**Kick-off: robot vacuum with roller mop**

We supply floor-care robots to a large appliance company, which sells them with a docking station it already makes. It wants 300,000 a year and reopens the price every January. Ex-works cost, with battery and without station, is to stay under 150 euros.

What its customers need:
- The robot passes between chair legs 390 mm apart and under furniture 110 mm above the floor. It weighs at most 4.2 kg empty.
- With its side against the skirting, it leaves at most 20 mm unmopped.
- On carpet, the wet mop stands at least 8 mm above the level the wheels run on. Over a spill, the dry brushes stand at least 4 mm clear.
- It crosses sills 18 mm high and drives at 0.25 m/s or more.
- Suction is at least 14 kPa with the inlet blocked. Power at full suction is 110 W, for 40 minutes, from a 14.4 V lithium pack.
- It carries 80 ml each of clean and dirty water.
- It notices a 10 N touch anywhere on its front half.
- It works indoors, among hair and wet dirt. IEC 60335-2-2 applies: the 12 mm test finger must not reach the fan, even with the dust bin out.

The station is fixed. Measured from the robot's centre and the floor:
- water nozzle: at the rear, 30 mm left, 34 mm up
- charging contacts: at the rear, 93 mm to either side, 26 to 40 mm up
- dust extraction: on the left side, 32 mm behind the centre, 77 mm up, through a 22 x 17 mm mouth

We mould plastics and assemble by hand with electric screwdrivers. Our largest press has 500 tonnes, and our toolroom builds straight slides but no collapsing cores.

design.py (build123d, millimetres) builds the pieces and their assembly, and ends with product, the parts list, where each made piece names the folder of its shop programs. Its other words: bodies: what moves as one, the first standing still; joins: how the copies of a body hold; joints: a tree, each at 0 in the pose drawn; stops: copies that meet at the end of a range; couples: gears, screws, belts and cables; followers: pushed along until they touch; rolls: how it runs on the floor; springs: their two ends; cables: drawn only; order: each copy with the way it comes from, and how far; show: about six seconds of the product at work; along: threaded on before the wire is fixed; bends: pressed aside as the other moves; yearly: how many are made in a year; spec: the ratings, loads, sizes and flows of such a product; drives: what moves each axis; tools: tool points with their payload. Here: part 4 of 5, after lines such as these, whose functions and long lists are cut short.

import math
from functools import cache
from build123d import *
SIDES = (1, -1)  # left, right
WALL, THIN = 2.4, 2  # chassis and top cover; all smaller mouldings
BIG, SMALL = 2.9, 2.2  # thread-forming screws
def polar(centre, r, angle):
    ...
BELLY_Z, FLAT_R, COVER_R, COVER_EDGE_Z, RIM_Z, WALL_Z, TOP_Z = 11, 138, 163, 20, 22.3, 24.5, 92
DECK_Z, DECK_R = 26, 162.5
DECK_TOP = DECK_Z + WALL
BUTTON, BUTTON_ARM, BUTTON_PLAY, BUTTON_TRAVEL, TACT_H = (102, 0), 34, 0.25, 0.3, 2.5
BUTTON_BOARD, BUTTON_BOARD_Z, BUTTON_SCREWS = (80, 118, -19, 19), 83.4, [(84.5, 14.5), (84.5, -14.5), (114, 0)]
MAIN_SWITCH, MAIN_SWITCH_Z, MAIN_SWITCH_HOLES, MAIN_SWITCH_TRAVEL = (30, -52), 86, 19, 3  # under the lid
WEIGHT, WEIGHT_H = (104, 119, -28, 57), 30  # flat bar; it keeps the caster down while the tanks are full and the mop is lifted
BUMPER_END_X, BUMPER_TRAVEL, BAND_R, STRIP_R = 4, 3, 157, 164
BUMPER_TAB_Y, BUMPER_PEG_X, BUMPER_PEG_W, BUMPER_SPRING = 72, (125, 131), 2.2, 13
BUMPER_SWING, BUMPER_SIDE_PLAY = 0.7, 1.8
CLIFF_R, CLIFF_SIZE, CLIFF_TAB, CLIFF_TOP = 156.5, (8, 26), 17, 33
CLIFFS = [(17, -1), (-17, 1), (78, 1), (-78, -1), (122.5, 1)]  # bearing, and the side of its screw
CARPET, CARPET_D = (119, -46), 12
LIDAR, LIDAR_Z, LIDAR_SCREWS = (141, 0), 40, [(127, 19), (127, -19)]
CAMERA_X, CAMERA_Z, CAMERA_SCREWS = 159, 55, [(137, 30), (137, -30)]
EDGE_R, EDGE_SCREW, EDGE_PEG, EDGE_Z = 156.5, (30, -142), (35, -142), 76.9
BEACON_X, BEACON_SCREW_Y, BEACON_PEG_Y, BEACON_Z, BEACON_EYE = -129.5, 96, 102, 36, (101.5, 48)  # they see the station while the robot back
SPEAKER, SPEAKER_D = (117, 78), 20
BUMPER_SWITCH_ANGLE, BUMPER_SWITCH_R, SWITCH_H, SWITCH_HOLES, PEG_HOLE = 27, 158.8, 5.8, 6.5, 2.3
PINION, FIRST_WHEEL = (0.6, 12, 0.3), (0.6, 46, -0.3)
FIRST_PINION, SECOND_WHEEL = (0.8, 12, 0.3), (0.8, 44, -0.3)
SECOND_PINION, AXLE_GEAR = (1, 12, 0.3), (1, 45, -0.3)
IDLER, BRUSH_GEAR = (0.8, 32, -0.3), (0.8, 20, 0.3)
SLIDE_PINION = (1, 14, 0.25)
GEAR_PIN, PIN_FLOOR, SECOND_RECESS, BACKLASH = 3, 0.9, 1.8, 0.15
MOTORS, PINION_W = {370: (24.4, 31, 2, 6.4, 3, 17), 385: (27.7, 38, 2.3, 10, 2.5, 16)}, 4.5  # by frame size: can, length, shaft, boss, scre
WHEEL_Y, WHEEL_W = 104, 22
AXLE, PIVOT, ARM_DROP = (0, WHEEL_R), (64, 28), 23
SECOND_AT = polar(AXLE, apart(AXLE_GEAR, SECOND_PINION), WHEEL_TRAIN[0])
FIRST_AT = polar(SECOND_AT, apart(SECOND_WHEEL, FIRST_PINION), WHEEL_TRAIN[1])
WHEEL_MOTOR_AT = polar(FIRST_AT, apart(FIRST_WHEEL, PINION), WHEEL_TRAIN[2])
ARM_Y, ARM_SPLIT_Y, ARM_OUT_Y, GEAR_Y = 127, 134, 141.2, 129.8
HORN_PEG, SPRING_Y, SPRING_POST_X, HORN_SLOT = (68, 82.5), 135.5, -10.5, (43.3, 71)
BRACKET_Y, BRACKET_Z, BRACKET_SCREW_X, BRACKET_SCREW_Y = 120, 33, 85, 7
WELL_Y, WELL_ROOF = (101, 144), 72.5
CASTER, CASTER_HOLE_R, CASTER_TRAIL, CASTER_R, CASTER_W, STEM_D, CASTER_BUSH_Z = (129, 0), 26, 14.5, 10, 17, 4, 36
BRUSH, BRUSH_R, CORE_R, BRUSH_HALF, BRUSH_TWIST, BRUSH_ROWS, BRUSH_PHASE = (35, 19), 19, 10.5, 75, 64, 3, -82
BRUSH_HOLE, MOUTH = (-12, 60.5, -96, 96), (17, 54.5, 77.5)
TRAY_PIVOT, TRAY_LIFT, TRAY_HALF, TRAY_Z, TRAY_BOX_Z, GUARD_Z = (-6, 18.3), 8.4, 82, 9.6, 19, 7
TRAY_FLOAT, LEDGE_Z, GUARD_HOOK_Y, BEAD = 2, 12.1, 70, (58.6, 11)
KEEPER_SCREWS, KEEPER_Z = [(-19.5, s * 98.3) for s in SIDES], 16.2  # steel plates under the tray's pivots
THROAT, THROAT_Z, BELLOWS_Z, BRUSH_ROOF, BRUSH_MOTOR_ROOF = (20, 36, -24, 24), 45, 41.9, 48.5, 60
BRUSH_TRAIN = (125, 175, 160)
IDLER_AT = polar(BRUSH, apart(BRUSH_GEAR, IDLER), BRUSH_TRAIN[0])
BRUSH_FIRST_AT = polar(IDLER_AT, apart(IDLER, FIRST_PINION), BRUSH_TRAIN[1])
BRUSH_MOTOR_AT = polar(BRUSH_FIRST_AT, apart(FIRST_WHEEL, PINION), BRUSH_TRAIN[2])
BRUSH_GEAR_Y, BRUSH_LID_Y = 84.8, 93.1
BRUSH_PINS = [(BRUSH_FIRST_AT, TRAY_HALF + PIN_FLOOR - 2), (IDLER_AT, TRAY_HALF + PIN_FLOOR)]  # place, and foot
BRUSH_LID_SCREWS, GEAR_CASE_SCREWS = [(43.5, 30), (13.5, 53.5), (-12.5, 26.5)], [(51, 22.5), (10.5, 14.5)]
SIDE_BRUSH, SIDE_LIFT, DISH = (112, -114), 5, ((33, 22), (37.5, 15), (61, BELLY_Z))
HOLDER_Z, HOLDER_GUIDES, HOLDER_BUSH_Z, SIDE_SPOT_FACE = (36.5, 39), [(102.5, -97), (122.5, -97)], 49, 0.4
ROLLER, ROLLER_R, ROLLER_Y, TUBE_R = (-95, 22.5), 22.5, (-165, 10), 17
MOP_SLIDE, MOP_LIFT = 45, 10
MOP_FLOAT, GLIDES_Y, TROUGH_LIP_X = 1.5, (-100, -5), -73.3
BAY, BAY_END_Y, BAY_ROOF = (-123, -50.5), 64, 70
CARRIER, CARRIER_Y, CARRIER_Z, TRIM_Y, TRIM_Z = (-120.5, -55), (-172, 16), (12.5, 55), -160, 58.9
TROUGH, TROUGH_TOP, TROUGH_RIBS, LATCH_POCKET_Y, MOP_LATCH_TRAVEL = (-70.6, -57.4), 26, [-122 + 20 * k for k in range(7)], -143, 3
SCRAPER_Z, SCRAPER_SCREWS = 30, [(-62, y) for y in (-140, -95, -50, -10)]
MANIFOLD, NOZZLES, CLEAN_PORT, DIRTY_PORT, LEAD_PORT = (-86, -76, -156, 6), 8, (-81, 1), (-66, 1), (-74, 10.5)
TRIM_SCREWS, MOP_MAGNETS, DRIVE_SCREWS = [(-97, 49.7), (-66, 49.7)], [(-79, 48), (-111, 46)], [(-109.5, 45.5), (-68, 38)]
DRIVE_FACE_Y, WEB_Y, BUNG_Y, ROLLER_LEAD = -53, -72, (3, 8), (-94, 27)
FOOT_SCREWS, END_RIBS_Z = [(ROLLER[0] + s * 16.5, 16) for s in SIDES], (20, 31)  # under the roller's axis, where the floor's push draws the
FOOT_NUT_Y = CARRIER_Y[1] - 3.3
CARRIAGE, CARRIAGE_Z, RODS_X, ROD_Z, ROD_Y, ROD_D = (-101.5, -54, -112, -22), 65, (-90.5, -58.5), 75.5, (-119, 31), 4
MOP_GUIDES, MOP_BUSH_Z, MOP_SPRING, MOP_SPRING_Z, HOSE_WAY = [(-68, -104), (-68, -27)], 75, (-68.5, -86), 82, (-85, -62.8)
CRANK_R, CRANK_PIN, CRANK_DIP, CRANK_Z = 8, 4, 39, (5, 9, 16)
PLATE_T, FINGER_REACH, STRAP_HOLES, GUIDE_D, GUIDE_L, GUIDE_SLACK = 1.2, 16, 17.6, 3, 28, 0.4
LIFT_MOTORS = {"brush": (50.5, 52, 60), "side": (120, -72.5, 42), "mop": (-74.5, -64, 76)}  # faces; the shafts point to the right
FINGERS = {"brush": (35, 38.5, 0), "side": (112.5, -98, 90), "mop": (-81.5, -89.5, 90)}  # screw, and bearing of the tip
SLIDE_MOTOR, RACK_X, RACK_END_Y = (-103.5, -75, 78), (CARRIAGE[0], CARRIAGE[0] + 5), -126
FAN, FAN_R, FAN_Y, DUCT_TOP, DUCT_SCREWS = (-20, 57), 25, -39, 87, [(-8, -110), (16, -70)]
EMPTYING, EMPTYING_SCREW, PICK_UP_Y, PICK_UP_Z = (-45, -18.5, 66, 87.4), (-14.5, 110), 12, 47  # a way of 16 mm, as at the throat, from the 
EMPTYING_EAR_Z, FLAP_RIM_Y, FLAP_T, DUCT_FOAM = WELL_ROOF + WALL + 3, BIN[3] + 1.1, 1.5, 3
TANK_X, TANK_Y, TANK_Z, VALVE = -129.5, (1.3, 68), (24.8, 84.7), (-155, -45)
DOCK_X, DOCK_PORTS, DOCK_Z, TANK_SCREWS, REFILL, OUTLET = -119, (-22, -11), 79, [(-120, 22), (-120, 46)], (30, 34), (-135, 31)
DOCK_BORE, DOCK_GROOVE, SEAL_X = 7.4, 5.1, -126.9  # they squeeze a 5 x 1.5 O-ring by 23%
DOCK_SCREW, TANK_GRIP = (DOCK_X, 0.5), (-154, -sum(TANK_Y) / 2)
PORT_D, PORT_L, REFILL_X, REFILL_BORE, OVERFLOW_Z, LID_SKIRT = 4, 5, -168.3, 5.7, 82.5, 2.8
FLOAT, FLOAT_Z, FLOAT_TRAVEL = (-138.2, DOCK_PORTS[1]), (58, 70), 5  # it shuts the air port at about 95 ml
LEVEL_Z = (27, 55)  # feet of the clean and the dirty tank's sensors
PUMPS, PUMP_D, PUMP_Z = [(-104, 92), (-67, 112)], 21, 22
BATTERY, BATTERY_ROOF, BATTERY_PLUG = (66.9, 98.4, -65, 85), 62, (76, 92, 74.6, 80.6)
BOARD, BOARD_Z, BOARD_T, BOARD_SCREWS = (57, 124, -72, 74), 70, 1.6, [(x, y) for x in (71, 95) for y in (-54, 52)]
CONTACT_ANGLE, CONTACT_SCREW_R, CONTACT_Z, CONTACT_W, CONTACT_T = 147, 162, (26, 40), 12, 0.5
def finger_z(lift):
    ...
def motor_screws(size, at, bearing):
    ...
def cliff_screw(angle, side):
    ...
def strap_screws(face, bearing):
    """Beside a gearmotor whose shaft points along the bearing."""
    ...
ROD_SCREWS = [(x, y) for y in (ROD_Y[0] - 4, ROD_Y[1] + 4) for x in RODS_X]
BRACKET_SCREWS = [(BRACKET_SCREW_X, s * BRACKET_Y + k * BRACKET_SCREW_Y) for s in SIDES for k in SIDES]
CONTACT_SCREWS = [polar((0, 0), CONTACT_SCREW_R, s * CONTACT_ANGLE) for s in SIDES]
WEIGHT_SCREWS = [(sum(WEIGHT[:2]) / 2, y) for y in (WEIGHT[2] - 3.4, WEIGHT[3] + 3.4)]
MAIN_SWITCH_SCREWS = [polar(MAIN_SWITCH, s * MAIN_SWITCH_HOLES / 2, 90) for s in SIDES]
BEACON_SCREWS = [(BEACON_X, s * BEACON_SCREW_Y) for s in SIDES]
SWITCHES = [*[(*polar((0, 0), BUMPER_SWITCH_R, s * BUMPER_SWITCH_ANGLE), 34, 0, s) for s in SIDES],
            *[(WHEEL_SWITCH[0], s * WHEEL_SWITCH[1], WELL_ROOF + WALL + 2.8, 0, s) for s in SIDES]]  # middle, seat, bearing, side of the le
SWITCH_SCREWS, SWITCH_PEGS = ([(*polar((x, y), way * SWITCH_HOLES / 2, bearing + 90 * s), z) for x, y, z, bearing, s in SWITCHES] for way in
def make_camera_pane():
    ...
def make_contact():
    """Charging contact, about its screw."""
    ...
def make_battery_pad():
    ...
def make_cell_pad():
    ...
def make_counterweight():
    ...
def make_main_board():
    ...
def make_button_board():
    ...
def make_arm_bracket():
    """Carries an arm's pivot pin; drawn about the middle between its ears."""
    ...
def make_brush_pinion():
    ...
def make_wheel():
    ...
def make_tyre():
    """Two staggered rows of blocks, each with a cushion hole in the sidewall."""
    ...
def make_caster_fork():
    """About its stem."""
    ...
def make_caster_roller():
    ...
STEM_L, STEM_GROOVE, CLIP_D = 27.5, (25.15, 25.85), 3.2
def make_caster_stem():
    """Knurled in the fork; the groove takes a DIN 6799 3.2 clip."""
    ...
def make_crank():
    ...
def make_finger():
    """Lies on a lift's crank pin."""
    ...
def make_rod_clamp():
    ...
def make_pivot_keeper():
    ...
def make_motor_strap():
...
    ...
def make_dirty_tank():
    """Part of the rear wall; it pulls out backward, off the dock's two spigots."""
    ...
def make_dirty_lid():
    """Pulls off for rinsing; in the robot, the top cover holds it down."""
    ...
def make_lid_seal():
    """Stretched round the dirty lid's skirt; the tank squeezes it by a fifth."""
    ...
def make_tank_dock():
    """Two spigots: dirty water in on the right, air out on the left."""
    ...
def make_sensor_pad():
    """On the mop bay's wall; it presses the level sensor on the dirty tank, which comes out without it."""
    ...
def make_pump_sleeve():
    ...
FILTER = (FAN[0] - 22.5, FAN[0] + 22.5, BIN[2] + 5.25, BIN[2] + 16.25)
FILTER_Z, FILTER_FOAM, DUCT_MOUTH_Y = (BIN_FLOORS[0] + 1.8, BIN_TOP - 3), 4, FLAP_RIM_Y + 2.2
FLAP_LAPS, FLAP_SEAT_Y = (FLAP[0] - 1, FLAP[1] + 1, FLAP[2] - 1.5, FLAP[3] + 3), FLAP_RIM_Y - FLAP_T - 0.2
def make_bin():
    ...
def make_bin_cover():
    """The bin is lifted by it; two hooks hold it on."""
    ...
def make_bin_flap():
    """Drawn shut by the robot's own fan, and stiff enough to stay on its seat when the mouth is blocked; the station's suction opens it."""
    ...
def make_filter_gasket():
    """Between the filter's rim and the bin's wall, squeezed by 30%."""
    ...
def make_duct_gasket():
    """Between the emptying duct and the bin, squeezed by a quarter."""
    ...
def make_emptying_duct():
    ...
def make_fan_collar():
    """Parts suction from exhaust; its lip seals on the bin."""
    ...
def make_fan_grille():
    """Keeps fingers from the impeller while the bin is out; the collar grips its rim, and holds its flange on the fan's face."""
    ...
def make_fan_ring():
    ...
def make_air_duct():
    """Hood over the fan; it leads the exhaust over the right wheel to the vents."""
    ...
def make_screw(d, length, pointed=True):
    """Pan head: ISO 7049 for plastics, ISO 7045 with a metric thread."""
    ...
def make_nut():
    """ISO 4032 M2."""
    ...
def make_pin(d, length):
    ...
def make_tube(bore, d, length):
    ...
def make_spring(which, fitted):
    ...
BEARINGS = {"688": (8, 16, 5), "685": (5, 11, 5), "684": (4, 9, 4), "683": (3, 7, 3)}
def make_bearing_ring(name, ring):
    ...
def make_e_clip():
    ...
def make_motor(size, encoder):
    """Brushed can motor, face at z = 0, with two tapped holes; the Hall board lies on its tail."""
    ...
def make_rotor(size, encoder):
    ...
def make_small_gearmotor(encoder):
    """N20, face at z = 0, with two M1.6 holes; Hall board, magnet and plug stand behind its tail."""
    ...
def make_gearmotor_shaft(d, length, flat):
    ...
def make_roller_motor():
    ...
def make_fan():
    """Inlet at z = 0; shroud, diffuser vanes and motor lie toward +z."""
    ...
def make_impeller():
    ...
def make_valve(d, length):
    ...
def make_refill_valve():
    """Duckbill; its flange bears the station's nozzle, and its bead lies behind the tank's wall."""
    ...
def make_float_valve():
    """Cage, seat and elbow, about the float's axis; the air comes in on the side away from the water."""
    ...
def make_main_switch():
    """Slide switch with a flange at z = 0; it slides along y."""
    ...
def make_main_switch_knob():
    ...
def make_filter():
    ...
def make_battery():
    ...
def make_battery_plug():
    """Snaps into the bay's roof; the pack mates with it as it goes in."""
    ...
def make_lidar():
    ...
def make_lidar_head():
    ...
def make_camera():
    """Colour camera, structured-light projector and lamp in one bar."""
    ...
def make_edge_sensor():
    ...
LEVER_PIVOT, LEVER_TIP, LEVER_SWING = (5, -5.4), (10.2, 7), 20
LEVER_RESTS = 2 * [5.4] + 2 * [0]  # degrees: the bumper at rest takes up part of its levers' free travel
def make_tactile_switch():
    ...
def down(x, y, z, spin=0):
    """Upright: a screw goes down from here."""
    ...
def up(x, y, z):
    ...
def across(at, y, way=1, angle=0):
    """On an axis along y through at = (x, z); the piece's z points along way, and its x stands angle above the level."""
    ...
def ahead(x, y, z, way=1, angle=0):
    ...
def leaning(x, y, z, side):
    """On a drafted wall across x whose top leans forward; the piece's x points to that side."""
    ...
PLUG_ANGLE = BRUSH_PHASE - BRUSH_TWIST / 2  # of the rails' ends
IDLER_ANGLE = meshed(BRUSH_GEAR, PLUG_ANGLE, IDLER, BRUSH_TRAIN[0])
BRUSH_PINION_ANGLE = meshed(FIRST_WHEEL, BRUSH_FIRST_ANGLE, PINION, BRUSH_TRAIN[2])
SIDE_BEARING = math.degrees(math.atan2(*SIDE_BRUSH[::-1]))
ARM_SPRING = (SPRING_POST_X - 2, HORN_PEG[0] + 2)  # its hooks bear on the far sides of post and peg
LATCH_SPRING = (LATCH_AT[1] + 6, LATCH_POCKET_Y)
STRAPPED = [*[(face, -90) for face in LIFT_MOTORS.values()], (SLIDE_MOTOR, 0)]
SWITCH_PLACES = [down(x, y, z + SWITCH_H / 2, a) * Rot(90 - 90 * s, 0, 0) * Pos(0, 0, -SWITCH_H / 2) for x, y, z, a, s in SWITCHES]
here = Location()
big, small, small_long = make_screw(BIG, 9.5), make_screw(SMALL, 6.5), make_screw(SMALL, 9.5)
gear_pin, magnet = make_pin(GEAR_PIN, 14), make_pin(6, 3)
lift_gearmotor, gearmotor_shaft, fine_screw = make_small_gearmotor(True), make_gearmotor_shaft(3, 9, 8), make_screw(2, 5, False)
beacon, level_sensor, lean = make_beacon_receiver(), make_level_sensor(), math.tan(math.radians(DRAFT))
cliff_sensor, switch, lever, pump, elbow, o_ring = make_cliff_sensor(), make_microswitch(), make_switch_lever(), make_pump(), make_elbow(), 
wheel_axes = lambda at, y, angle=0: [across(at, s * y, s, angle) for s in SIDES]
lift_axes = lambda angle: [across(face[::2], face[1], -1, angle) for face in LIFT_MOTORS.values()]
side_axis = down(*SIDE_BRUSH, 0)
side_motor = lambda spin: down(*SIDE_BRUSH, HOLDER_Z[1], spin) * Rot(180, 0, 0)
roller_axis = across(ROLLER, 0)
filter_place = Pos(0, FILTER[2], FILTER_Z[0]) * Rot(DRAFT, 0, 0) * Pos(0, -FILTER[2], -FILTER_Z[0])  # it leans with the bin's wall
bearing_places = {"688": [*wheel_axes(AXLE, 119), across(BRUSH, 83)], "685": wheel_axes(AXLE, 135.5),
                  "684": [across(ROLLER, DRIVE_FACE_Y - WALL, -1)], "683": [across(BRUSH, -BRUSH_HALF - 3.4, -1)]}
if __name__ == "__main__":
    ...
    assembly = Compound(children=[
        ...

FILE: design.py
        *[place * make_bearing_ring("688", "outer") for place in bearing_places["688"]],  # Bearing 688 outer
        *[place * make_bearing_ring("685", "inner") for place in bearing_places["685"]],  # Bearing 685 inner
        *[place * make_bearing_ring("685", "outer") for place in bearing_places["685"]],  # Bearing 685 outer
        *[place * make_wheel() for place in wheel_axes(AXLE, WHEEL_Y)],  # Wheel
        *[place * make_tyre() for place in wheel_axes(AXLE, WHEEL_Y, 10)],  # Tyre
        *[across(AXLE, s * (WHEEL_Y + 3.8), -s) * big for s in SIDES],  # Wheel screw
        *[down(0, s * BRACKET_Y, 0) * make_arm_bracket() for s in SIDES],  # Arm bracket
        *[place * make_pivot_pin() for place in wheel_axes(PIVOT, BRACKET_Y - 17.5)],  # Pivot pin
        *[up(x, y, BRACKET_Z - WALL) * big for x, y in BRACKET_SCREWS],  # Bracket screw
        *[ahead(ARM_SPRING[0], s * SPRING_Y, HORN_PEG[1]) * make_spring("arm", ARM_SPRING[1] - ARM_SPRING[0]) for s in SIDES],  # Arm spring
        # Caster
        down(*CASTER, 0) * make_caster_fork(),  # Caster fork-1
        down(*CASTER, 11) * make_caster_stem(),  # Caster stem-1
        down(*CASTER, 11 + STEM_GROOVE[0] + 0.05) * make_e_clip(),  # Caster clip-1
        down(*CASTER, DECK_Z - 0.6) * make_tube(4.3, 9, 0.6),  # Caster washer-1
        across((CASTER[0] - CASTER_TRAIL, CASTER_R), 0) * make_caster_roller(),  # Caster roller-1
        across((CASTER[0] - CASTER_TRAIL, CASTER_R), -11) * make_caster_pin(),  # Caster pin-1
        # Main brush
        here * make_brush_tray(),  # Brush tray-1
        here * make_brush_guard(),  # Brush guard-1
        ahead(MOUTH[0] + 0.05, 0, 0) * make_suction_lip(),  # Suction lip-1
        *[down(*at, KEEPER_Z - PLATE_T) * make_pivot_keeper() for at in KEEPER_SCREWS],  # Pivot keeper
        *[up(*at, KEEPER_Z - PLATE_T) * small for at in KEEPER_SCREWS],  # Keeper screw
        here * make_brush_gear_case(),  # Brush gear case-1
        here * make_brush_gear_lid(),  # Brush gear lid-1
        here * make_bellows(),  # Bellows-1
        *[across(at, TRAY_HALF + THIN) * small for at in GEAR_CASE_SCREWS],  # Gear case screw
        *[across(at, BRUSH_LID_Y + 1.8) * small_long for at in BRUSH_LID_SCREWS],  # Gear lid screw
        across(BRUSH_MOTOR_AT, TRAY_HALF, 1, BRUSH_TRAIN[2] + 90) * make_motor(385, False),  # Brush motor-1
        across(BRUSH_MOTOR_AT, TRAY_HALF) * make_rotor(385, False),  # Brush rotor-1
        *[across(at, TRAY_HALF + THIN) * make_screw(2.5, 5, False) for at in motor_screws(385, BRUSH_MOTOR_AT, BRUSH_TRAIN[2])],  # Brush motor screw
        across(BRUSH_MOTOR_AT, BRUSH_GEAR_Y - 0.5, 1, BRUSH_PINION_ANGLE) * make_brush_pinion(),  # Brush pinion-1
        across(*BRUSH_PINS[0]) * gear_pin,  # Brush gear pin-1
        across(*BRUSH_PINS[1]) * make_pin(GEAR_PIN, 12),  # Idler pin-1
        across(IDLER_AT, BRUSH_GEAR_Y + 3.9, 1, IDLER_ANGLE) * make_idler(),  # Idler-1
        across(BRUSH, BRUSH_GEAR_Y + 4, 1, PLUG_ANGLE) * make_brush_gear(),  # Brush gear-1
        across(BRUSH, 0) * make_brush_core(),  # Brush core-1
        *[place * make_brush_plug() for place in wheel_axes(BRUSH, BRUSH_HALF, PLUG_ANGLE)],  # Brush plug
        *[across(BRUSH, 0, 1, BRUSH_PHASE + 180 / BRUSH_ROWS * k) * make_bristle_rail() for k in range(2 * BRUSH_ROWS)],  # Bristle rail
        *[across(BRUSH, 0, 1, BRUSH_PHASE - 30 + 360 / BRUSH_ROWS * k) * make_bristle_row() for k in range(BRUSH_ROWS)],  # Bristle row
        *[across(BRUSH, 0, 1, BRUSH_PHASE + 30 + 360 / BRUSH_ROWS * k) * make_brush_strip() for k in range(BRUSH_ROWS)],  # Brush strip
        across(BRUSH, 9.5 - BRUSH_HALF, -1) * make_idle_pin(),  # Idle pin-1
        bearing_places["683"][0] * make_idle_cap(),  # Idle cap-1
        bearing_places["683"][0] * make_bearing_ring("683", "inner"),  # Bearing 683 inner-1
        bearing_places["683"][0] * make_bearing_ring("683", "outer"),  # Bearing 683 outer-1
        # Side brush
        here * make_side_holder(),  # Side holder-1
        side_motor(SIDE_BEARING + 90) * make_small_gearmotor(False),  # Side motor-1
        down(*SIDE_BRUSH, HOLDER_Z[1], 180) * Rot(180, 0, 0) * gearmotor_shaft,  # Side motor shaft-1
        *[up(*polar(SIDE_BRUSH, 4.5, SIDE_BEARING + a), HOLDER_Z[0] + SIDE_SPOT_FACE) * make_screw(1.6, 4, False) for a in (90, -90)],  # Side motor screw
        side_axis * make_side_sleeve(),  # Side sleeve-1
        side_axis * make_side_hub(),  # Side hub-1
        side_axis * make_side_bristles(),  # Side bristles-1
        up(*SIDE_BRUSH, 15) * small_long,  # Hub screw-1
        # Lifts of the main brush, the side brush and the mop; then the mop's slide
        *[place * lift_gearmotor for place in [*lift_axes(0), ahead(*SLIDE_MOTOR)]],  # Lift motor
        *[place * gearmotor_shaft for place in [*lift_axes(180 + CRANK_DIP), ahead(*SLIDE_MOTOR, 1, -90)]],  # Lift motor shaft
        *[place * make_crank() for place in lift_axes(180 + CRANK_DIP)],  # Crank
        *[down(*polar(face, -10, bearing), face[2] + 5, bearing + 90) * make_motor_strap() for face, bearing in STRAPPED],  # Motor strap
        *[down(*at, face[2] + 5 + PLATE_T) * small for face, bearing in STRAPPED for at in strap_screws(face, bearing)],  # Strap screw
        *[down(x, y, finger_z(lift), bearing) * make_finger() for lift, (x, y, bearing) in FINGERS.items()],  # Finger
        *[down(x, y, finger_z(lift) + PLATE_T) * small for lift, (x, y, _) in FINGERS.items()],  # Finger screw
        *[down(*at, z) * make_guide_pin() for guides, z in ((HOLDER_GUIDES, HOLDER_BUSH_Z + SIDE_LIFT), (MOP_GUIDES, MOP_BUSH_Z + MOP_FLOAT)) for at in guides],  # Guide pin
        # Mop
        here * make_mop_carriage(),  # Mop carriage-1
        ahead(*SLIDE_MOTOR, 1, -90) * make_slide_pinion(),  # Slide pinion-1
        *[across((x, ROD_Z), ROD_Y[0]) * make_pin(ROD_D, ROD_Y[1] - ROD_Y[0]) for x in RODS_X],  # Slide rod
        *[down(x, y, ROD_Z + ROD_D / 2, math.copysign(90, -y)) * make_rod_clamp() for x, y in ROD_SCREWS],  # Rod clamp
        *[down(x, y, ROD_Z + ROD_D / 2 + PLATE_T) * small for x, y in ROD_SCREWS],  # Rod screw
        down(*MOP_SPRING, CARRIER_Z[1]) * make_spring("mop", MOP_SPRING_Z - CARRIER_Z[1]),  # Mop spring-1
        here * make_mop_carrier(),  # Mop carrier-1
        here * make_manifold(),  # Manifold-1
        *[down(*at, CARRIER_Z[1]) * elbow for at in (CLEAN_PORT, DIRTY_PORT)],  # Hose elbow
        down(0, 0, SCRAPER_Z - SCRAPER_T) * make_scraper(),  # Scraper-1
        *[up(*at, SCRAPER_Z - SCRAPER_T) * small for at in SCRAPER_SCREWS],  # Scraper screw
        here * make_trough(),  # Trough-1
        here * make_strainer(),  # Strainer-1
        here * make_mop_latch(),  # Mop latch-1
        down(*LATCH_AT, CARRIER_Z[0] + 8.5) * make_tube(2.7, 6, 0.5),  # Latch washer-1
        down(*LATCH_AT, CARRIER_Z[0] + 9) * small,  # Latch screw-1
        across((LATCH_AT[0], CARRIER_Z[0] + 4.4), LATCH_SPRING[0]) * make_spring("latch", LATCH_SPRING[1] - LATCH_SPRING[0]),  # Latch spring-1
        here * make_mop_trim(),  # Mop trim-1
        *[across(at, TRIM_Y - THIN, -1) * small for at in TRIM_SCREWS],  # Trim screw
        here * make_end_cover(),  # End cover-1
        *[across(at, TRIM_Y - y) * magnet for y in (5, 8.1) for at in MOP_MAGNETS],  # Mop magnet
        here * make_drive_housing(),  # Drive housing-1
        *[across(at, CARRIER_Y[1]) * small_long for at in DRIVE_SCREWS],  # Drive screw
        *[across(at, CARRIER_Y[1]) * fine_screw for at in FOOT_SCREWS],  # Foot screw
        *[across(at, FOOT_NUT_Y, -1, 30) * make_nut() for at in FOOT_SCREWS],  # Foot nut
        across(ROLLER, DRIVE_FACE_Y, -1) * make_roller_motor(),  # Roller motor-1
        across(ROLLER, DRIVE_FACE_Y, -1, 180) * make_gearmotor_shaft(4, 18.5, 8.5),  # Roller motor shaft-1
        *[across((ROLLER[0] + s * 9, ROLLER[1]), DRIVE_FACE_Y - WALL, -1) * fine_screw for s in SIDES],  # Roller motor screw
        bearing_places["684"][0] * make_bearing_ring("684", "inner"),  # Bearing 684 inner-1
        bearing_places["684"][0] * make_bearing_ring("684", "outer"),  # Bearing 684 outer-1
        across(ROLLER, DRIVE_FACE_Y - WALL - 4.3, -1) * make_tube(4, 9, 2.5),  # Shaft seal-1
        here * make_drive_bung(),  # Drive bung-1
        across(ROLLER, WEB_Y + 0.3) * make_coupling(),  # Coupling-1
        roller_axis * make_roller_tube(),  # Roller tube-1
        roller_axis * make_roller_pile(),  # Roller pile-1
        across(ROLLER, ROLLER_Y[0]) * make_roller_plug(),  # Roller plug-1
        across(ROLLER, ROLLER_Y[0] + 1) * make_bearing_ring("685", "inner"),  # Sealed bearing inner-1
        across(ROLLER, ROLLER_Y[0] + 1) * make_bearing_ring("685", "outer"),  # Sealed bearing outer-1
        across(ROLLER, ROLLER_Y[0] + 6) * make_tube(2.7, 6, 0.5),  # End washer-1
        across(ROLLER, ROLLER_Y[0] + 6.5) * small,  # End screw-1
        # Water
        here * make_clean_tank(),  # Clean tank-1
        here * make_clean_lid(),  # Clean lid-1

        *[down(*at, TANK_Z[1] + THIN) * small for at in TANK_SCREWS],  # Tank screw
        ahead(REFILL_X, *REFILL) * make_refill_valve(),  # Refill valve-1
        leaning(TANK_X - (TANK_Z[1] - LEVEL_Z[0]) * lean, REFILL[0], LEVEL_Z[0], 1) * level_sensor,  # Clean level sensor-1
        here * make_dirty_tank(),  # Dirty tank-1
        here * make_dirty_lid(),  # Dirty lid-1
        here * make_lid_seal(),  # Lid seal-1
        down(*FLOAT, 0) * make_float_valve(),  # Float valve-1
        down(*FLOAT, FLOAT_Z[0]) * make_pin(10, FLOAT_Z[1] - FLOAT_Z[0]),  # Float-1
        leaning(TANK_X - (TANK_Z[1] - LEVEL_Z[1]) * lean, FLOAT[1], LEVEL_Z[1], 1) * level_sensor,  # Dirty level sensor-1
        leaning(BAY[0] - WALL + (LEVEL_Z[1] - BELLY_Z + 1) * lean, FLOAT[1], LEVEL_Z[1], -1) * Rot(0, 90, 0) * make_sensor_pad(),  # Sensor pad-1
        down(*VALVE, TANK_Z[0]) * make_valve(10, 8),  # Drain valve-1
        here * make_tank_dock(),  # Tank dock-1
        *[ahead(SEAL_X, y, DOCK_Z) * o_ring for y in DOCK_PORTS],  # Dock seal
        down(*DOCK_SCREW, DOCK_Z + THIN) * small,  # Dock screw-1
        *[down(*at, PUMP_Z - 2) * make_pump_sleeve() for at in PUMPS],  # Pump sleeve
        down(*PUMPS[0], PUMP_Z, 90) * pump,  # Water pump-1
        down(*PUMPS[1], PUMP_Z) * pump,  # Air pump-1
        # Air
        here * make_bin(),  # Bin-1
        here * make_bin_cover(),  # Bin cover-1
        filter_place * make_filter(),  # Filter-1
        Pos(0, FLAP_SEAT_Y + FLAP_T + 0.02, 0) * Rot(90, 0, 0) * make_bin_flap(),  # Bin flap-1
        filter_place * Pos(0, FILTER[2], 0) * Rot(90, 0, 0) * make_filter_gasket(),  # Filter gasket-1
        here * make_emptying_duct(),  # Emptying duct-1
        Pos(0, DUCT_MOUTH_Y, 0) * Rot(90, 0, 0) * make_duct_gasket(),  # Duct gasket-1
        across(FAN, FAN_Y, -1) * make_fan(),  # Fan-1
        across(FAN, FAN_Y, -1) * make_impeller(),  # Impeller-1
        across(FAN, FAN_Y) * make_fan_grille(),  # Fan grille-1
        here * make_fan_collar(),  # Fan collar-1
        across(FAN, FAN_Y - 27, -1) * make_fan_ring(),  # Fan ring-1
        here * make_air_duct(),  # Air duct-1
        *[down(*at, roof + WALL + 5) * small for at, roof in zip([*DUCT_SCREWS, EMPTYING_SCREW], (WELL_ROOF, BRUSH_ROOF, WELL_ROOF))],  # Duct screw
        # Electrics
        here * make_battery(),  # Battery-1
        here * make_battery_plug(),  # Battery plug-1
        down(sum(BATTERY[:2]) / 2, 15, BELLY_Z + THIN) * make_battery_pad(),  # Battery pad-1
        *[Pos(x, sum(BATTERY[2:]) / 2, BATTERY_ROOF - 9) * Rot(0, 90 * way, 0) * make_cell_pad() for x, way in zip(BATTERY[:2], (-1, 1))],  # Cell pad
        down(0, 0, DECK_TOP) * make_counterweight(),  # Counterweight-1
        *[down(x, y, DECK_TOP + WEIGHT_H, math.copysign(90, -y)) * make_rod_clamp() for x, y in WEIGHT_SCREWS],  # Weight clamp
        *[down(*at, DECK_TOP + WEIGHT_H + PLATE_T) * small for at in WEIGHT_SCREWS],  # Weight screw
        down(*MAIN_SWITCH, MAIN_SWITCH_Z) * make_main_switch(),  # Main switch-1
        down(*MAIN_SWITCH, MAIN_SWITCH_Z) * make_main_switch_knob(),  # Main switch knob-1
        *[down(*at, MAIN_SWITCH_Z + 0.6) * small for at in MAIN_SWITCH_SCREWS],  # Main switch screw
        down(0, 0, BOARD_Z) * make_main_board(),  # Main board-1
        *[down(*at, BOARD_Z + BOARD_T) * make_screw(BIG, 8) for at in BOARD_SCREWS],  # Board screw
        down(0, 0, BUTTON_BOARD_Z) * make_button_board(),  # Button board-1
        down(*BUTTON, BUTTON_BOARD_Z + BOARD_T) * make_tactile_switch(),  # Button switch-1
        down(*BUTTON, BUTTON_BOARD_Z + BOARD_T + TACT_H - 1.6) * make_pin(3.4, 1.6),  # Button plunger-1
        *[up(*at, BUTTON_BOARD_Z) * small for at in BUTTON_SCREWS],  # Button screw
        *[down(*at, CONTACT_Z[1], s * CONTACT_ANGLE) * make_contact() for s, at in zip(SIDES, CONTACT_SCREWS)],  # Charging contact
        *[down(*at, CONTACT_Z[1] + CONTACT_T) * big for at in CONTACT_SCREWS],  # Contact screw
        here * make_lidar(),  # Lidar-1
        down(*LIDAR, LIDAR_Z) * make_lidar_head(),  # Lidar head-1
        *[down(*at, LIDAR_Z + 2) * small for at in LIDAR_SCREWS],  # Lidar screw
        here * make_camera(),  # Camera-1
        here * make_camera_pane(),  # Camera pane-1
        *[down(*at, CAMERA_Z + 2) * big for at in CAMERA_SCREWS],  # Camera screw
        here * make_edge_sensor(),  # Edge sensor-1
        *[down(*at, BEACON_Z, 90 - 90 * s) * beacon for s, at in zip(SIDES, BEACON_SCREWS)],  # Beacon receiver
        *[down(*polar((0, 0), CLIFF_R, a), 0, a + 90 - 90 * side) * cliff_sensor for a, side in CLIFFS],  # Cliff sensor
        *[down(*at, z) * small for at, z in [*[(cliff_screw(*c), CLIFF_TOP + 2) for c in CLIFFS], (EDGE_SCREW, EDGE_Z + 2), *[(at, BEACON_Z + 2) for at in BEACON_SCREWS]]],  # Sensor screw
        down(*CARPET, BELLY_Z + 3) * make_pin(CARPET_D, 16),  # Carpet sensor-1
        down(*SPEAKER, DECK_TOP) * make_pin(SPEAKER_D, 6),  # Speaker-1
        *[place * switch for place in SWITCH_PLACES],  # Microswitch
        *[place * Pos(*LEVER_PIVOT) * Rot(0, 0, rest) * Pos(*LEVER_PIVOT).inverse() * lever for place, rest in zip(SWITCH_PLACES, LEVER_RESTS)],  # Switch lever
        *[down(x, y, z + SWITCH_H) * make_screw(SMALL, 11) for x, y, z in SWITCH_SCREWS],  # Switch screw
    ])


def some(name, *numbers):
    return [f"{name}-{n}" for n in numbers]


def first(*names):
    return [f"{name}-1" for name in names]


def xyz(at, y):
    return [at[0], y, at[1]]


def made(material, finish, *names, **more):
    return {name: {"folder": name.lower().replace(" ", "_"), "material": material, "finish": finish, **more} for name in names}


def bought(what, *names, **more):
    return {name: {"bought": what, **more} for name in names}


def unit(what, finish, **grams):
    """A bought unit: the mass of each of its pieces."""
    return {name.replace("_", " "): {"bought": what, "finish": finish, "grams": g} for name, g in grams.items()}


def tapped(d, pitch, spacing, depth):
    return [{"male": False, "d": d, "pitch": pitch, "from": [s * spacing / 2, 0, 0], "to": [s * spacing / 2, 0, -depth]} for s in SIDES]


BLACK, GREY, BLUE, WHITE = "#2b2b2c plastic", "#c9c9cb plastic", "#1668e8 plastic", "#ecebe4 plastic"
X, Y, Z, BACK, RIGHT, BELOW = [1, 0, 0], [0, 1, 0], [0, 0, 1], [-1, 0, 0], [0, -1, 0], [0, 0, -1]
ARMS = ((1, "left", 1), (2, "right", -1))

pieces = {
    **made("ABS", BLACK, "Chassis", "Bottom cover", "Top cover", "Lid", "Bumper", "Long strip", "Short strip", "Wheel", "Brush tray", "Brush guard", "Air duct", "Emptying duct", "Fan grille"),
    **made("PA6-GF30", BLACK, "Left arm case", "Right arm case", "Left arm cover", "Right arm cover", "Arm bracket", "Brush gear case", "Brush gear lid", "Axle gear", "Brush gear", "Coupling"),
    **made("PA6", BLACK, "Caster fork", "Idle cap"),
    **made("ABS", BLACK, "Brush plug"),
    **made("acetal (POM)", BLACK, "Caster roller", "Crank", "Side holder"),
    **made("acetal (POM)", WHITE, "First gear", "Mop carriage", "Drive housing"),
    **made("PA6", WHITE, "Second gear", "Idler", "Slide pinion"),
    **made("PC-ABS", GREY, "Mop carrier", "End cover", "Manifold", "Trough", "Strainer", "Roller tube", "Roller plug", "Tank dock", "Button"),
    **made("ABS", BLUE, "Mop trim", "Mop latch", "Brush core", "Bristle rail", "Side sleeve", "Side hub"),
    **made("ABS", WHITE, "Clean tank", "Clean lid"),
    **made("PC", "#3a3a3c plastic", "Dirty tank", "Dirty lid"),
    **made("PC", "#151517 plastic", "Edge pane"),
    **made("PC", "clear", "Camera pane"),
    **made("ABS", "clear", "Bin", "Bin cover"),
    **made("TPE", "#b4b4b4 rubber", "Tyre"),
    **made("rubber EPDM", "#26263a rubber", "Brush strip", "Bin flap", "Suction lip"),
    **made("silicone", "#55565a rubber", "Bellows", "Fan collar", "Fan ring", "Pump sleeve", "Drive bung", "Lid seal"),
    **made("foam", "black foam", "Battery pad", "Cell pad", "Sensor pad", "Filter gasket", "Duct gasket"),
    **made("brass C360", "brass", "Pinion", "Brush pinion"),
    **made("mild steel S235", "zinc steel", "Counterweight"),
    **made("stainless steel 304", "stainless steel", "Scraper", "Finger", "Rod clamp", "Motor strap", "Pivot keeper", "Guide pin", "Pivot pin", "Caster pin", "Idle pin", "Caster stem", "Arm spring", "Bumper spring", "Mop spring", "Latch spring"),
    **made("phosphor bronze", "nickel", "Charging contact"),
    **made("FR4", "black", "Main board", "Button board"),
    **bought("TAPPING 2.9x9.5", "Cover screw", "Tower screw", "Wheel screw", "Bracket screw", "Contact screw", "Camera screw", finish="blackened steel"),
    **bought("TAPPING 2.9x8", "Board screw"), **bought("TAPPING 2.2x11", "Switch screw"),
    **bought("TAPPING 2.2x9.5", "Arm screw", "Gear lid screw", "Hub screw", finish="blackened steel"),
    **bought("TAPPING 2.2x9.5", "Drive screw", finish="stainless steel", material="stainless steel 304"),
    **bought("TAPPING 2.2x6.5", "Gear case screw", "Strap screw", "Finger screw", "Rod screw", "Tank screw", "Dock screw", "Duct screw", "Button screw", "Lidar screw", "Sensor screw"),
    **bought("TAPPING 2.2x6.5", "Keeper screw", "Weight screw", "Main switch screw"),
    **bought("TAPPING 2.2x6.5", "Scraper screw", "Latch screw", "Trim screw", "End screw", finish="stainless steel", material="stainless steel 304"),
    **bought("ISO7045 M3x5", "Motor screw"), **bought("ISO7045 M2.5x5", "Brush motor screw"), **bought("ISO7045 M1.6x4", "Side motor screw"),  # all machine screws have a locking patch
    **bought("ISO7045 M2x5", "Roller motor screw", "Foot screw", finish="stainless steel", material="stainless steel 304"),
    **bought("ISO4032 M2", "Foot nut", finish="stainless steel", material="stainless steel 304"),
    **bought("ISO2338 3x14", "Arm gear pin", "Brush gear pin"), **bought("ISO2338 3x12", "Idler pin"),
    **bought("DIN6799 3.2", "Caster clip"), **bought("ISO7089 M2.5", "Latch washer", "End washer", finish="stainless steel", material="stainless steel 304"),
    **bought("MAGNET 6x3", "Lid magnet", "Mop magnet"), **bought("ORING 5x1.5", "Dock seal"),
    **{name: piece for size in BEARINGS for name, piece in bought(f"BEARING {size}", f"Bearing {size} inner", f"Bearing {size} outer").items()},
    **bought("stainless ball bearing S685-2RS 5 x 11 x 5, sealed on both sides", "Sealed bearing inner", "Sealed bearing outer", finish="stainless steel", material="stainless steel 420"),
    **bought("thrust washer 4.3 x 9 x 0.6", "Caster washer", finish=WHITE, material="PA6"),
    **bought("ground stainless shaft 4 x 150", "Slide rod", finish="stainless steel", material="stainless steel 420"),
    **bought("radial lip seal 4 x 9 x 2.5", "Shaft seal", finish="black rubber", material="rubber NBR"),
    **bought("hose elbow 4 mm", "Hose elbow", finish=WHITE, material="ABS"),
    **bought("flanged duckbill valve 6 mm, snap-in", "Refill valve", finish="#55565a rubber", material="silicone"),
    **bought("poppet drain valve 10 mm", "Drain valve", finish=BLACK, material="ABS"),
    **bought("nylon bristle strip, 36 tufts", "Bristle row", finish="#b9b9b9 plastic", material="PA6", flexible=True, grams=2),
    **bought("nylon bristle tuft, two bundles", "Side bristles", finish="#3b3b3b plastic", material="PA6", flexible=True, grams=1),
    **bought("microfibre pile sleeve 34 x 45 x 175", "Roller pile", finish="white felt", material="felt", grams=24),
    **bought("pleated M6 filter with mesh, washable", "Filter", finish="white paper", material="felt", grams=12),
    **bought("blind-mate battery connector, 3 poles, 15 A, snap-in", "Battery plug", finish=BLACK, material="PA6", grams=2),
    **unit("DC motor 370, 14.4 V 8 W, with Hall encoder", "zinc steel", Wheel_motor=58, Wheel_rotor=2),
    **unit("DC motor 385, 14.4 V 18 W", "zinc steel", Brush_motor=87, Brush_rotor=1),
    **unit("N20 gear motor 12 V 2 W, 50:1", "brass", Side_motor=9, Side_motor_shaft=1),
    **unit("N20 gear motor 12 V 2 W, 298:1, with encoder", "brass", Lift_motor=12, Lift_motor_shaft=1),
    **unit("planetary gear motor 24 mm, 14.4 V 12 W, 27:1", "zinc steel", Roller_motor=93, Roller_motor_shaft=2.5),
    **unit("suction fan with brushless motor 14.4 V 70 W, 16.6 kPa, with driver", "#3a3a3c plastic", Fan=150, Impeller=20),
    **unit("time-of-flight lidar with spindle motor 5 V 1.5 W", "#151517 plastic", Lidar=24, Lidar_head=14),
    **unit("diaphragm water pump 12 V 2 W", WHITE, Water_pump=32),
    **unit("diaphragm air pump 12 V 3 W", WHITE, Air_pump=32),
    **unit("Li-ion pouch battery 14.4 V 6400 mAh, with protection board and thermistor", "#274b8f plastic", Battery=500),
    **unit("colour and structured-light camera with lamp, vision processor and Wi-Fi, 5 V 4 W", "#1d1d20 plastic", Camera=42),
    **unit("3D edge sensor 5 V 0.5 W", "#1d1d20 plastic", Edge_sensor=12),
    **unit("infrared cliff sensor 3.3 V", "#151517 plastic", Cliff_sensor=4),
    **unit("ultrasonic carpet sensor 5 V", "#151517 plastic", Carpet_sensor=4),
    **unit("speaker 8 ohm 1 W", "#1d1d20 plastic", Speaker=6),
    **unit("tactile switch 6 x 6", "black plastic", Button_switch=0.25, Button_plunger=0.05),
    **unit("lever microswitch 30 V 0.1 A", "black plastic", Microswitch=0.7, Switch_lever=0.1),
    **unit("slide switch 30 V 0.5 A, with flange", "black plastic", Main_switch=1.4, Main_switch_knob=0.2),
    **unit("float valve 10 mm, polypropylene, with hollow float", WHITE, Float_valve=1.2, Float=0.4),
    **unit("capacitive liquid level sensor 3.3 V, senses through the wall", "#151517 plastic", Clean_level_sensor=0.6, Dirty_level_sensor=0.6),
    **unit("infrared beacon receiver 38 kHz 3.3 V", "#151517 plastic", Beacon_receiver=1),
}
pieces["Switch lever"].update(finish="stainless steel", material="stainless steel 304")
pieces["Weight clamp"] = pieces["Rod clamp"]
for name, threads in (("Wheel motor", tapped(3, 0.5, MOTORS[370][5], 3.5)), ("Brush motor", tapped(2.5, 0.45, MOTORS[385][5], 3.5)),
                      ("Side motor", tapped(1.6, 0.35, 9, 2.5)), ("Roller motor", tapped(2, 0.4, 18, 4))):
    pieces[name]["threads"] = threads

RAILS = some("Bristle rail", *range(1, 2 * BRUSH_ROWS + 1))
BRUSH_ROWS_ON = [f"{name}-{k + 1}" for name in ("Bristle row", "Brush strip") for k in range(BRUSH_ROWS)]
bodies = {
    "body": ["Chassis-1"],
    "bumper": first("Bumper", "Long strip", "Short strip", "Edge pane"),
    "caster": first("Caster fork", "Caster stem", "Caster clip", "Caster pin", "Caster washer"),
    "caster roller": first("Caster roller"),
    "brush tray": [*first("Brush tray", "Brush guard", "Suction lip", "Brush gear case", "Brush gear lid", "Brush motor", "Idle cap", "Bearing 683 outer", "Finger", "Finger screw"), "Bearing 688 outer-3",
                   *some("Gear case screw", 1, 2), *some("Gear lid screw", 1, 2, 3), *some("Brush motor screw", 1, 2), *first("Brush gear pin", "Idler pin")],
    "main brush": [*first("Brush core", "Brush gear", "Idle pin", "Bearing 683 inner"), "Bearing 688 inner-3", *some("Brush plug", 1, 2), *RAILS, *BRUSH_ROWS_ON],
    "idler": ["Idler-1"], "brush first gear": ["First gear-3"], "brush rotor": first("Brush rotor", "Brush pinion"),
    "side holder": [*first("Side holder", "Side motor"), *some("Side motor screw", 1, 2), "Finger-2", "Finger screw-2"],
    "side brush": first("Side hub", "Side sleeve", "Side bristles", "Hub screw", "Side motor shaft"),
    **{f"{lift} crank": [f"Crank-{n}", f"Lift motor shaft-{n}"] for n, lift in enumerate(LIFT_MOTORS, 1)},
    "slide pinion": ["Slide pinion-1", "Lift motor shaft-4"],
    "carriage": ["Mop carriage-1", "Lift motor-3", "Motor strap-3", *some("Strap screw", 5, 6), "Mop spring-1"],
    "carrier": [*first("Mop carrier", "Manifold", "Scraper", "Trough", "Strainer", "Latch spring", "Mop trim", "End cover", "Drive housing", "Roller motor", "Bearing 684 outer", "Shaft seal"),
                *first("Drive bung", "End washer", "End screw"),
                "Sealed bearing inner-1", "Finger-3", "Finger screw-3", *some("Guide pin", 3, 4), *some("Hose elbow", 1, 2), *some("Scraper screw", 1, 2, 3, 4), *some("Trim screw", 1, 2),
                *some("Mop magnet", 1, 2, 3, 4), *some("Drive screw", 1, 2), *some("Foot screw", 1, 2), *some("Foot nut", 1, 2), *some("Roller motor screw", 1, 2)],
    "roller": first("Roller tube", "Roller pile", "Roller plug", "Coupling", "Roller motor shaft", "Bearing 684 inner", "Sealed bearing outer"),
    "mop latch": first("Mop latch", "Latch washer", "Latch screw"),
    "button": first("Button plunger", "Button"), "impeller": ["Impeller-1"], "lidar head": ["Lidar head-1"], "float": ["Float-1"], "main switch": ["Main switch knob-1"],
}
for n, side, _ in ARMS:
    bodies |= {
        f"{side} arm": [*first(f"{side.title()} arm case", f"{side.title()} arm cover"), f"Wheel motor-{n}", f"Bearing 688 outer-{n}", f"Bearing 685 outer-{n}",
                        *some("Arm screw", 3 * n - 2, 3 * n - 1, 3 * n), *some("Motor screw", 2 * n - 1, 2 * n), *some("Arm gear pin", 2 * n - 1, 2 * n)],
        f"{side} wheel": [f"{name}-{n}" for name in ("Wheel", "Tyre", "Axle gear", "Wheel screw", "Bearing 688 inner", "Bearing 685 inner")],
        f"{side} second gear": [f"Second gear-{n}"], f"{side} first gear": [f"First gear-{n}"], f"{side} rotor": [f"Wheel rotor-{n}", f"Pinion-{n}"],
    }


def joined(how, base, *others):
    return [[other, base, how] for other in others]


joins = [
    *joined("weld", "Bumper-1", "Long strip-1", "Short strip-1"), *joined("glue", "Bumper-1", "Edge pane-1"), *joined("glue", "Camera-1", "Camera pane-1"),
    *joined("glue", "Top cover-1", *some("Lid magnet", 1, 2)), *joined("glue", "Lid-1", *some("Lid magnet", 3, 4)),
    *joined("glue", "Mop trim-1", *some("Mop magnet", 1, 2)), *joined("glue", "End cover-1", *some("Mop magnet", 3, 4)),
    *[[f"{name}-{n}", f"{name}-{n + 2}", "magnet"] for name in ("Lid magnet", "Mop magnet") for n in (1, 2)],
    *joined("press", "Caster fork-1", "Caster stem-1", "Caster pin-1"), ["Caster clip-1", "Caster stem-1", "snap"],
    *joined("press", "Brush gear case-1", *first("Brush gear pin", "Idler pin"), "Bearing 688 outer-3"), ["Bearing 688 inner-3", "Brush gear-1", "press"], ["Brush pinion-1", "Brush rotor-1", "glue"],
    *joined("weld", "Brush core-1", *RAILS), *joined("glue", "Brush core-1", *some("Brush plug", 1, 2)), *joined("press", "Idle pin-1", "Brush plug-2", "Bearing 683 inner-1"),
    ["Bearing 683 outer-1", "Idle cap-1", "press"], ["Brush guard-1", "Brush tray-1", "snap"], ["Suction lip-1", "Brush guard-1", "glue"],
    ["Side sleeve-1", "Side motor shaft-1", "press"], ["Side bristles-1", "Side hub-1", "glue"],
    *[[f"Crank-{n}", f"Lift motor shaft-{n}", "press"] for n in (1, 2, 3)], ["Slide pinion-1", "Lift motor shaft-4", "press"],
    *joined("press", "Chassis-1", *some("Guide pin", 1, 2), *some("Pump sleeve", 1, 2)), *joined("glue", "Chassis-1", "Carpet sensor-1", "Speaker-1"),
    *joined("press", "Mop carrier-1", *some("Guide pin", 3, 4)), *joined("glue", "Mop carrier-1", *some("Hose elbow", 1, 2)), ["Manifold-1", "Mop carrier-1", "weld"], ["Strainer-1", "Trough-1", "rests"],
    *joined("press", "Drive housing-1", "Bearing 684 outer-1", "Shaft seal-1", "Drive bung-1"), ["Bearing 684 inner-1", "Roller motor shaft-1", "press"], ["Coupling-1", "Roller motor shaft-1", "glue"],
    *joined("glue", "Roller tube-1", "Roller pile-1", "Roller plug-1"), ["Sealed bearing outer-1", "Roller plug-1", "press"], ["Sealed bearing inner-1", "End cover-1", "press"],
    ["Clean lid-1", "Clean tank-1", "weld"], ["Refill valve-1", "Clean tank-1", "press"], ["Clean level sensor-1", "Clean tank-1", "glue"],
    *joined("press", "Lid seal-1", "Dirty lid-1", "Dirty tank-1"), *joined("glue", "Dirty tank-1", "Drain valve-1", "Float valve-1"), ["Dirty level sensor-1", "Sensor pad-1", "glue"], ["Sensor pad-1", "Chassis-1", "glue"],
    ["Dirty lid-1", "Top cover-1", "snap"],
    ["Water pump-1", "Pump sleeve-1", "press"], ["Air pump-1", "Pump sleeve-2", "press"],
    *joined("press", "Tank dock-1", *some("Dock seal", 1, 2)), ["Bin cover-1", "Bin-1", "snap"], *joined("press", "Fan-1", "Fan collar-1", "Fan ring-1"), ["Fan grille-1", "Fan collar-1", "press"],
    ["Bin flap-1", "Bin-1", "glue"],  # along its top edge only, about which it flaps
    ["Filter gasket-1", "Filter-1", "glue"], ["Duct gasket-1", "Emptying duct-1", "glue"], ["Battery plug-1", "Chassis-1", "snap"],
    ["Battery pad-1", "Bottom cover-1", "glue"], *joined("glue", "Battery-1", *some("Cell pad", 1, 2)), ["Button switch-1", "Button board-1", "solder"], ["Button-1", "Button plunger-1", "rests"],
]
for n, side, _ in ARMS:
    joins += [*joined("press", f"{side.title()} arm case-1", *some("Arm gear pin", 2 * n - 1, 2 * n), f"Bearing 688 outer-{n}"),
              *joined("press", f"Axle gear-{n}", f"Bearing 688 inner-{n}", f"Bearing 685 inner-{n}"), [f"Pinion-{n}", f"Wheel rotor-{n}", "glue"],
              [f"Tyre-{n}", f"Wheel-{n}", "overmould"], [f"Pivot pin-{n}", f"Arm bracket-{n}", "press"]]


def joint(name, kind, on, moves, at, axis, **more):
    return {"name": name, "type": kind, "on": on, "moves": moves, "at": list(at), "axis": axis, **more}


def spins(body, on, at, axis=Y):
    return joint(body, "hinge", on, body, at, axis)


def geared(follows, drive, gear, driver, between):
    return {"follows": follows, "drive": drive, "ratio": -driver[1] / gear[1], "between": between}


def crank_angle(rise):
    return round(CRANK_DIP + math.degrees(math.asin(rise / CRANK_R - math.sin(math.radians(CRANK_DIP)))), 1)


CRANK_RANGES = {"brush": crank_angle(6.6), "side": crank_angle(SIDE_LIFT - 0.05), "mop": crank_angle(MOP_LIFT - 0.05)}
CRANK_RELEASES = {"brush": crank_angle(-1.8), "side": 0, "mop": crank_angle(-MOP_FLOAT)}  # turned back so far, the cranks leave brush and roller to float on the floor
joints = [
    joint("bumper", "turn-slide", "body", "bumper", (BUMPER_PEG_X[1], 0, 24), BACK, about=Z, range={"slide": [0, BUMPER_TRAVEL], "turn": [-BUMPER_SWING, BUMPER_SWING]}, after={"bumper.slide": 0.9}),
    spins("caster", "body", (*CASTER, DECK_Z + 5), Z), spins("caster roller", "caster", (CASTER[0] - CASTER_TRAIL, 0, CASTER_R)),
    joint("brush lift", "hinge", "body", "brush tray", xyz(TRAY_PIVOT, 0), RIGHT, range=[-TRAY_FLOAT, TRAY_LIFT], lifted=True),  # below 0 off the floor, or in a dip
    spins("main brush", "brush tray", xyz(BRUSH, 0)), spins("idler", "brush tray", xyz(IDLER_AT, 90)),
    spins("brush first gear", "brush tray", xyz(BRUSH_FIRST_AT, 88)), spins("brush rotor", "brush tray", xyz(BRUSH_MOTOR_AT, 70)),
    joint("side brush lift", "slide", "body", "side holder", (*SIDE_BRUSH, HOLDER_Z[1]), Z, range=[0, SIDE_LIFT]),
    spins("side brush", "side holder", (*SIDE_BRUSH, HOLDER_Z[1]), Z),
    joint("mop slide", "slide", "body", "carriage", (RODS_X[0], -67, ROD_Z), Y, range=[0, MOP_SLIDE]),
    spins("slide pinion", "body", SLIDE_MOTOR, X),
    joint("mop lift", "slide", "carriage", "carrier", (*MOP_GUIDES[0], CARRIAGE_Z), Z, range=[-MOP_FLOAT, MOP_LIFT], lifted=True),  # likewise
    spins("roller", "carrier", xyz(ROLLER, DRIVE_FACE_Y)),
    joint("mop latch", "slide", "carrier", "mop latch", (*LATCH_AT, 16), Y, range=[0, MOP_LATCH_TRAVEL]),
    *[joint(f"{lift} crank", "hinge", "carriage" if lift == "mop" else "body", f"{lift} crank", face, Y, range=[CRANK_RELEASES[lift], CRANK_RANGES[lift]]) for lift, face in LIFT_MOTORS.items()],
    joint("button", "slide", "body", "button", (*BUTTON, TOP_Z - 1), BELOW, range=[-BUTTON_PLAY, BUTTON_TRAVEL], holds_by=["Button switch-1", "Button plunger-1"]),
    spins("impeller", "body", xyz(FAN, FAN_Y - 20)), spins("lidar head", "body", (*LIDAR, LIDAR_Z + 3), Z),
    joint("float", "slide", "body", "float", (*FLOAT, FLOAT_Z[0]), Z, range=[0, FLOAT_TRAVEL], holds_by="load"),
    joint("main switch", "slide", "body", "main switch", (*MAIN_SWITCH, MAIN_SWITCH_Z), Y, range=[0, MAIN_SWITCH_TRAVEL], holds_by=first("Main switch", "Main switch knob")),
]
couples = [
    geared("idler", "main brush", IDLER, BRUSH_GEAR, ["Idler-1", "Brush gear-1"]),
    geared("brush first gear", "idler", FIRST_PINION, IDLER, ["First gear-3", "Idler-1"]),
    geared("brush rotor", "brush first gear", PINION, FIRST_WHEEL, ["Brush pinion-1", "First gear-3"]),
    {"follows": "mop slide", "drive": "slide pinion", "ratio": math.pi * SLIDE_PINION[0] * SLIDE_PINION[1] / 360, "between": ["Mop carriage-1", "Slide pinion-1"]},
]
drives = [  # the peaks of the geared motors are those at their bridges' current limits
    {"joint": "main brush", "by": ["Brush motor-1", "Brush rotor-1"], "rated": 0.07, "peak": 0.15, "speed": 7800},  # 6.4:1, 1,300 rpm
    {"joint": "side brush", "by": ["Side motor-1", "Side motor shaft-1"], "rated": 0.02, "peak": 0.05, "speed": 1800},
    {"joint": "roller", "by": ["Roller motor-1", "Roller motor shaft-1"], "rated": 0.25, "peak": 0.5, "speed": 1320},  # 220 rpm
    {"joint": "slide pinion", "by": ["Lift motor-4", "Lift motor shaft-4"], "rated": 0.1, "peak": 0.16, "speed": 300},  # 14 N, 37 mm/s
    *[{"joint": f"{lift} crank", "by": [f"Lift motor-{n}", f"Lift motor shaft-{n}"], "rated": 0.1, "peak": 0.16, "speed": 300} for n, lift in enumerate(LIFT_MOTORS, 1)],
    {"joint": "impeller", "by": ["Fan-1", "Impeller-1"], "rated": 0.008, "peak": 0.015, "speed": 390000},
    {"joint": "lidar head", "by": ["Lidar-1", "Lidar head-1"], "rated": 0.001, "peak": 0.003, "speed": 2160},
]
stops = [
    {"joint": "button", "at": -BUTTON_PLAY, "between": ["Button-1", "Top cover-1"]}, {"joint": "button", "at": BUTTON_TRAVEL, "between": ["Button plunger-1", "Button switch-1"]},
    {"joint": "bumper.slide", "at": 0, "between": ["Long strip-1", "Bottom cover-1"]}, {"joint": "bumper.slide", "at": BUMPER_TRAVEL, "between": ["Long strip-1", "Chassis-1"]},
    {"joint": "side brush lift", "at": 0, "between": ["Side holder-1", "Chassis-1"]}, {"joint": "side brush lift", "at": SIDE_LIFT, "between": ["Side holder-1", "Guide pin-1"]},
    {"joint": "mop lift", "at": -MOP_FLOAT, "between": ["Guide pin-3", "Mop carriage-1"]}, {"joint": "mop lift", "at": MOP_LIFT, "between": ["Mop carrier-1", "Mop carriage-1"]},
    *[{"joint": "mop slide", "at": at, "between": ["Mop carriage-1", "Chassis-1"]} for at in (0, MOP_SLIDE)],
    *[{"joint": "float", "at": at, "between": first("Float", "Float valve")} for at in (0, FLOAT_TRAVEL)],
    *[{"joint": "main switch", "at": at, "between": first("Main switch knob", "Main switch")} for at in (0, MAIN_SWITCH_TRAVEL)],
]
springs = [
    *[{"copy": f"Bumper spring-{n}", "from": ["body", [BUMPER_PEG_X[1], s * BUMPER_TAB_Y, 24]], "to": ["bumper", [BUMPER_PEG_X[1] + BUMPER_SPRING, s * BUMPER_TAB_Y, 24]]} for n, _, s in ARMS],
    {"copy": "Mop spring-1", "from": ["carrier", [*MOP_SPRING, CARRIER_Z[1]]], "to": ["carriage", [*MOP_SPRING, MOP_SPRING_Z]]},
    {"copy": "Latch spring-1", "from": ["mop latch", [LATCH_AT[0], LATCH_SPRING[0], CARRIER_Z[0] + 4.4]], "to": ["carrier", [LATCH_AT[0], LATCH_SPRING[1], CARRIER_Z[0] + 4.4]]},
]
for n, side, s in ARMS:
    arm = f"{side} arm"
    joints += [joint(arm, "hinge", "body", arm, xyz(PIVOT, s * BRACKET_Y), RIGHT, range=[0, ARM_DROP], lifted=True), spins(f"{side} wheel", arm, xyz(AXLE, s * ARM_Y)),
               *[spins(f"{side} {name}", arm, xyz(at, s * ARM_SPLIT_Y)) for name, at in (("second gear", SECOND_AT), ("first gear", FIRST_AT), ("rotor", WHEEL_MOTOR_AT))]]
    couples += [geared(f"{side} second gear", f"{side} wheel", SECOND_PINION, AXLE_GEAR, [f"Second gear-{n}", f"Axle gear-{n}"]),
                geared(f"{side} first gear", f"{side} second gear", FIRST_PINION, SECOND_WHEEL, [f"First gear-{n}", f"Second gear-{n}"]),
                geared(f"{side} rotor", f"{side} first gear", PINION, FIRST_WHEEL, [f"Pinion-{n}", f"First gear-{n}"])]
    drives.append({"joint": f"{side} wheel", "by": [f"Wheel motor-{n}", f"Wheel rotor-{n}"], "rated": 0.25, "peak": 0.8, "speed": 490})  # 52.7:1, 0.3 m/s
    stops += [{"joint": arm, "at": at, "between": [f"{side.title()} arm case-1", "Chassis-1"]} for at in (0, ARM_DROP)]
    springs.append({"copy": f"Arm spring-{n}", "from": ["body", [ARM_SPRING[0], s * SPRING_Y, HORN_PEG[1]]], "to": [arm, [ARM_SPRING[1], s * SPRING_Y, HORN_PEG[1]]]})
followers = [{"joint": name, "between": [f"Finger-{n}", f"Crank-{n}"], "toward": -1} for n, name in enumerate(("brush lift", "side brush lift", "mop lift"), 1)]
for k, (name, presser) in enumerate({"left bumper switch": "Bumper-1", "right bumper switch": "Bumper-1", "left drop switch": "Left arm case-1", "right drop switch": "Right arm case-1"}.items()):
    bodies[name] = [f"Switch lever-{k + 1}"]
    joints.append(joint(name, "hinge", "body", name, (SWITCH_PLACES[k] * Pos(*LEVER_PIVOT, SWITCH_H / 2)).position, [0, 0, SWITCHES[k][4]], range=[0, LEVER_SWING - LEVER_RESTS[k]]))
    followers.append({"joint": name, "between": [*bodies[name], presser], "toward": -1})


def put(copies, way=None, travel=0, **more):
    return {"put": [copies] if isinstance(copies, str) else copies, **({"from": way, "travel": travel} if way else {}), **more}


def group(name, *steps):
    return {"group": name, "steps": list(steps)}


def bearing(size, n):
    return [f"Bearing {size} outer-{n}", f"Bearing {size} inner-{n}"]

def wheel_module(n, side, s):
    out, inward, pair = [0, s, 0], [0, -s, 0], (2 * n - 1, 2 * n)
    return group(f"{side} wheel module",
                 put(f"{side.title()} arm case-1"), put(bearing("688", n), out, 25), put(some("Arm gear pin", *pair), out, 15),
                 put([f"Wheel motor-{n}", f"Wheel rotor-{n}"], inward, 35), put(some("Motor screw", *pair), out, 15), put(f"Pinion-{n}", out, 15),
                 group(f"{side} axle", put(f"Axle gear-{n}"), put(bearing("685", n), out, 10)), put(f"@{side} axle", out, 35), put(f"First gear-{n}", out, 15), put(f"Second gear-{n}", out, 15),
                 put(f"{side.title()} arm cover-1", out, 12), put(some("Arm screw", 3 * n - 2, 3 * n - 1, 3 * n), out, 20),
                 group(f"{side} tyred wheel", put(f"Wheel-{n}"), put(f"Tyre-{n}", in_place="poured")),  # injected round the wheel
                 put(f"@{side} tyred wheel", inward, 40), put(f"Wheel screw-{n}", inward, 30),
                 put(f"Arm bracket-{n}", X, 25), put(f"Pivot pin-{n}", out, 45))


def lift_motor(n, output, way=RIGHT):
    """A gearmotor takes its crank or pinion, and is strapped into its cradle."""
    return [group(f"lift motor {n}", put([f"Lift motor-{n}", f"Lift motor shaft-{n}"]), put(output, way, 15)), put(f"@lift motor {n}", Z, 60),
            put(f"Motor strap-{n}", Z, 60), put(some("Strap screw", 2 * n - 1, 2 * n), Z, 60)]


def finger(n):
    return [put(f"Finger-{n}", Z, 60), put(f"Finger screw-{n}", Z, 60)]


def radial(angle):
    return xyz(polar((0, 0), 1, BRUSH_PHASE + angle), 0)


order = [
    put("Chassis-1"),
    # Mop module
    group("carriage", put("Mop carriage-1"), *lift_motor(3, "Crank-3"), put(some("Slide rod", 1, 2), Y, 160)), put("@carriage", Z, 40),
    put(some("Rod clamp", 1, 2, 3, 4), Z, 30), put(some("Rod screw", 1, 2, 3, 4), Z, 30), *lift_motor(4, "Slide pinion-1", X),
    group("carrier", put("Mop carrier-1"), put("Manifold-1", BELOW, 50), put(some("Hose elbow", 1, 2), Z, 30),
          group("roller drive", put("Drive housing-1"), put(["Roller motor-1", "Roller motor shaft-1"], Y, 95), put(some("Roller motor screw", 1, 2), RIGHT, 30),
                put(bearing("684", 1), RIGHT, 25), put("Shaft seal-1", RIGHT, 20), put("Coupling-1", RIGHT, 15), put("Drive bung-1", Y, 20), put(some("Foot nut", 1, 2), RIGHT, 5)),
          put("@roller drive", BELOW, 50), put([*some("Drive screw", 1, 2), *some("Foot screw", 1, 2)], Y, 15), put("Scraper-1", BELOW, 40), put(some("Scraper screw", 1, 2, 3, 4), BELOW, 40),
          group("trough", put("Trough-1"), put("Strainer-1", Z, 10)), put("@trough", turn={"at": [sum(TROUGH) / 2, 14, 16], "axis": X, "angle": 5}, path=[[0, -2.2, 0], [0, 0, -30]]),  # tongue first
          group("latch", put("Mop latch-1"), put("Latch spring-1", Y, 15)), put("@latch", path=[[0, 2.2, 0], [0, 0, -20]]), put("Latch washer-1", path=[[0, 0, 14], [0, -15, 0]]), put("Latch screw-1", Z, 50),
          group("trim", put("Mop trim-1"), put(some("Mop magnet", 1, 2), RIGHT, 15)), put("@trim", RIGHT, 20), put(some("Trim screw", 1, 2), RIGHT, 25), put("Mop spring-1", Z, 30)),
    put("@carrier", BELOW, 90), put(some("Guide pin", 3, 4), Z, 45), *finger(3),
    # Wheels, caster and brushes
    *[step for arm in ARMS for step in (wheel_module(*arm), put(f"@{arm[1]} wheel module", BELOW, 90))], put(some("Bracket screw", 1, 2, 3, 4), BELOW, 45),
    group("caster", put("Caster fork-1"), put("Caster stem-1", Z, 20), put("Caster washer-1", Z, 20), put("Caster roller-1", BELOW, 25), put("Caster pin-1", Y, 40)),
    put("@caster", BELOW, 45), put("Caster clip-1", BACK, 12),
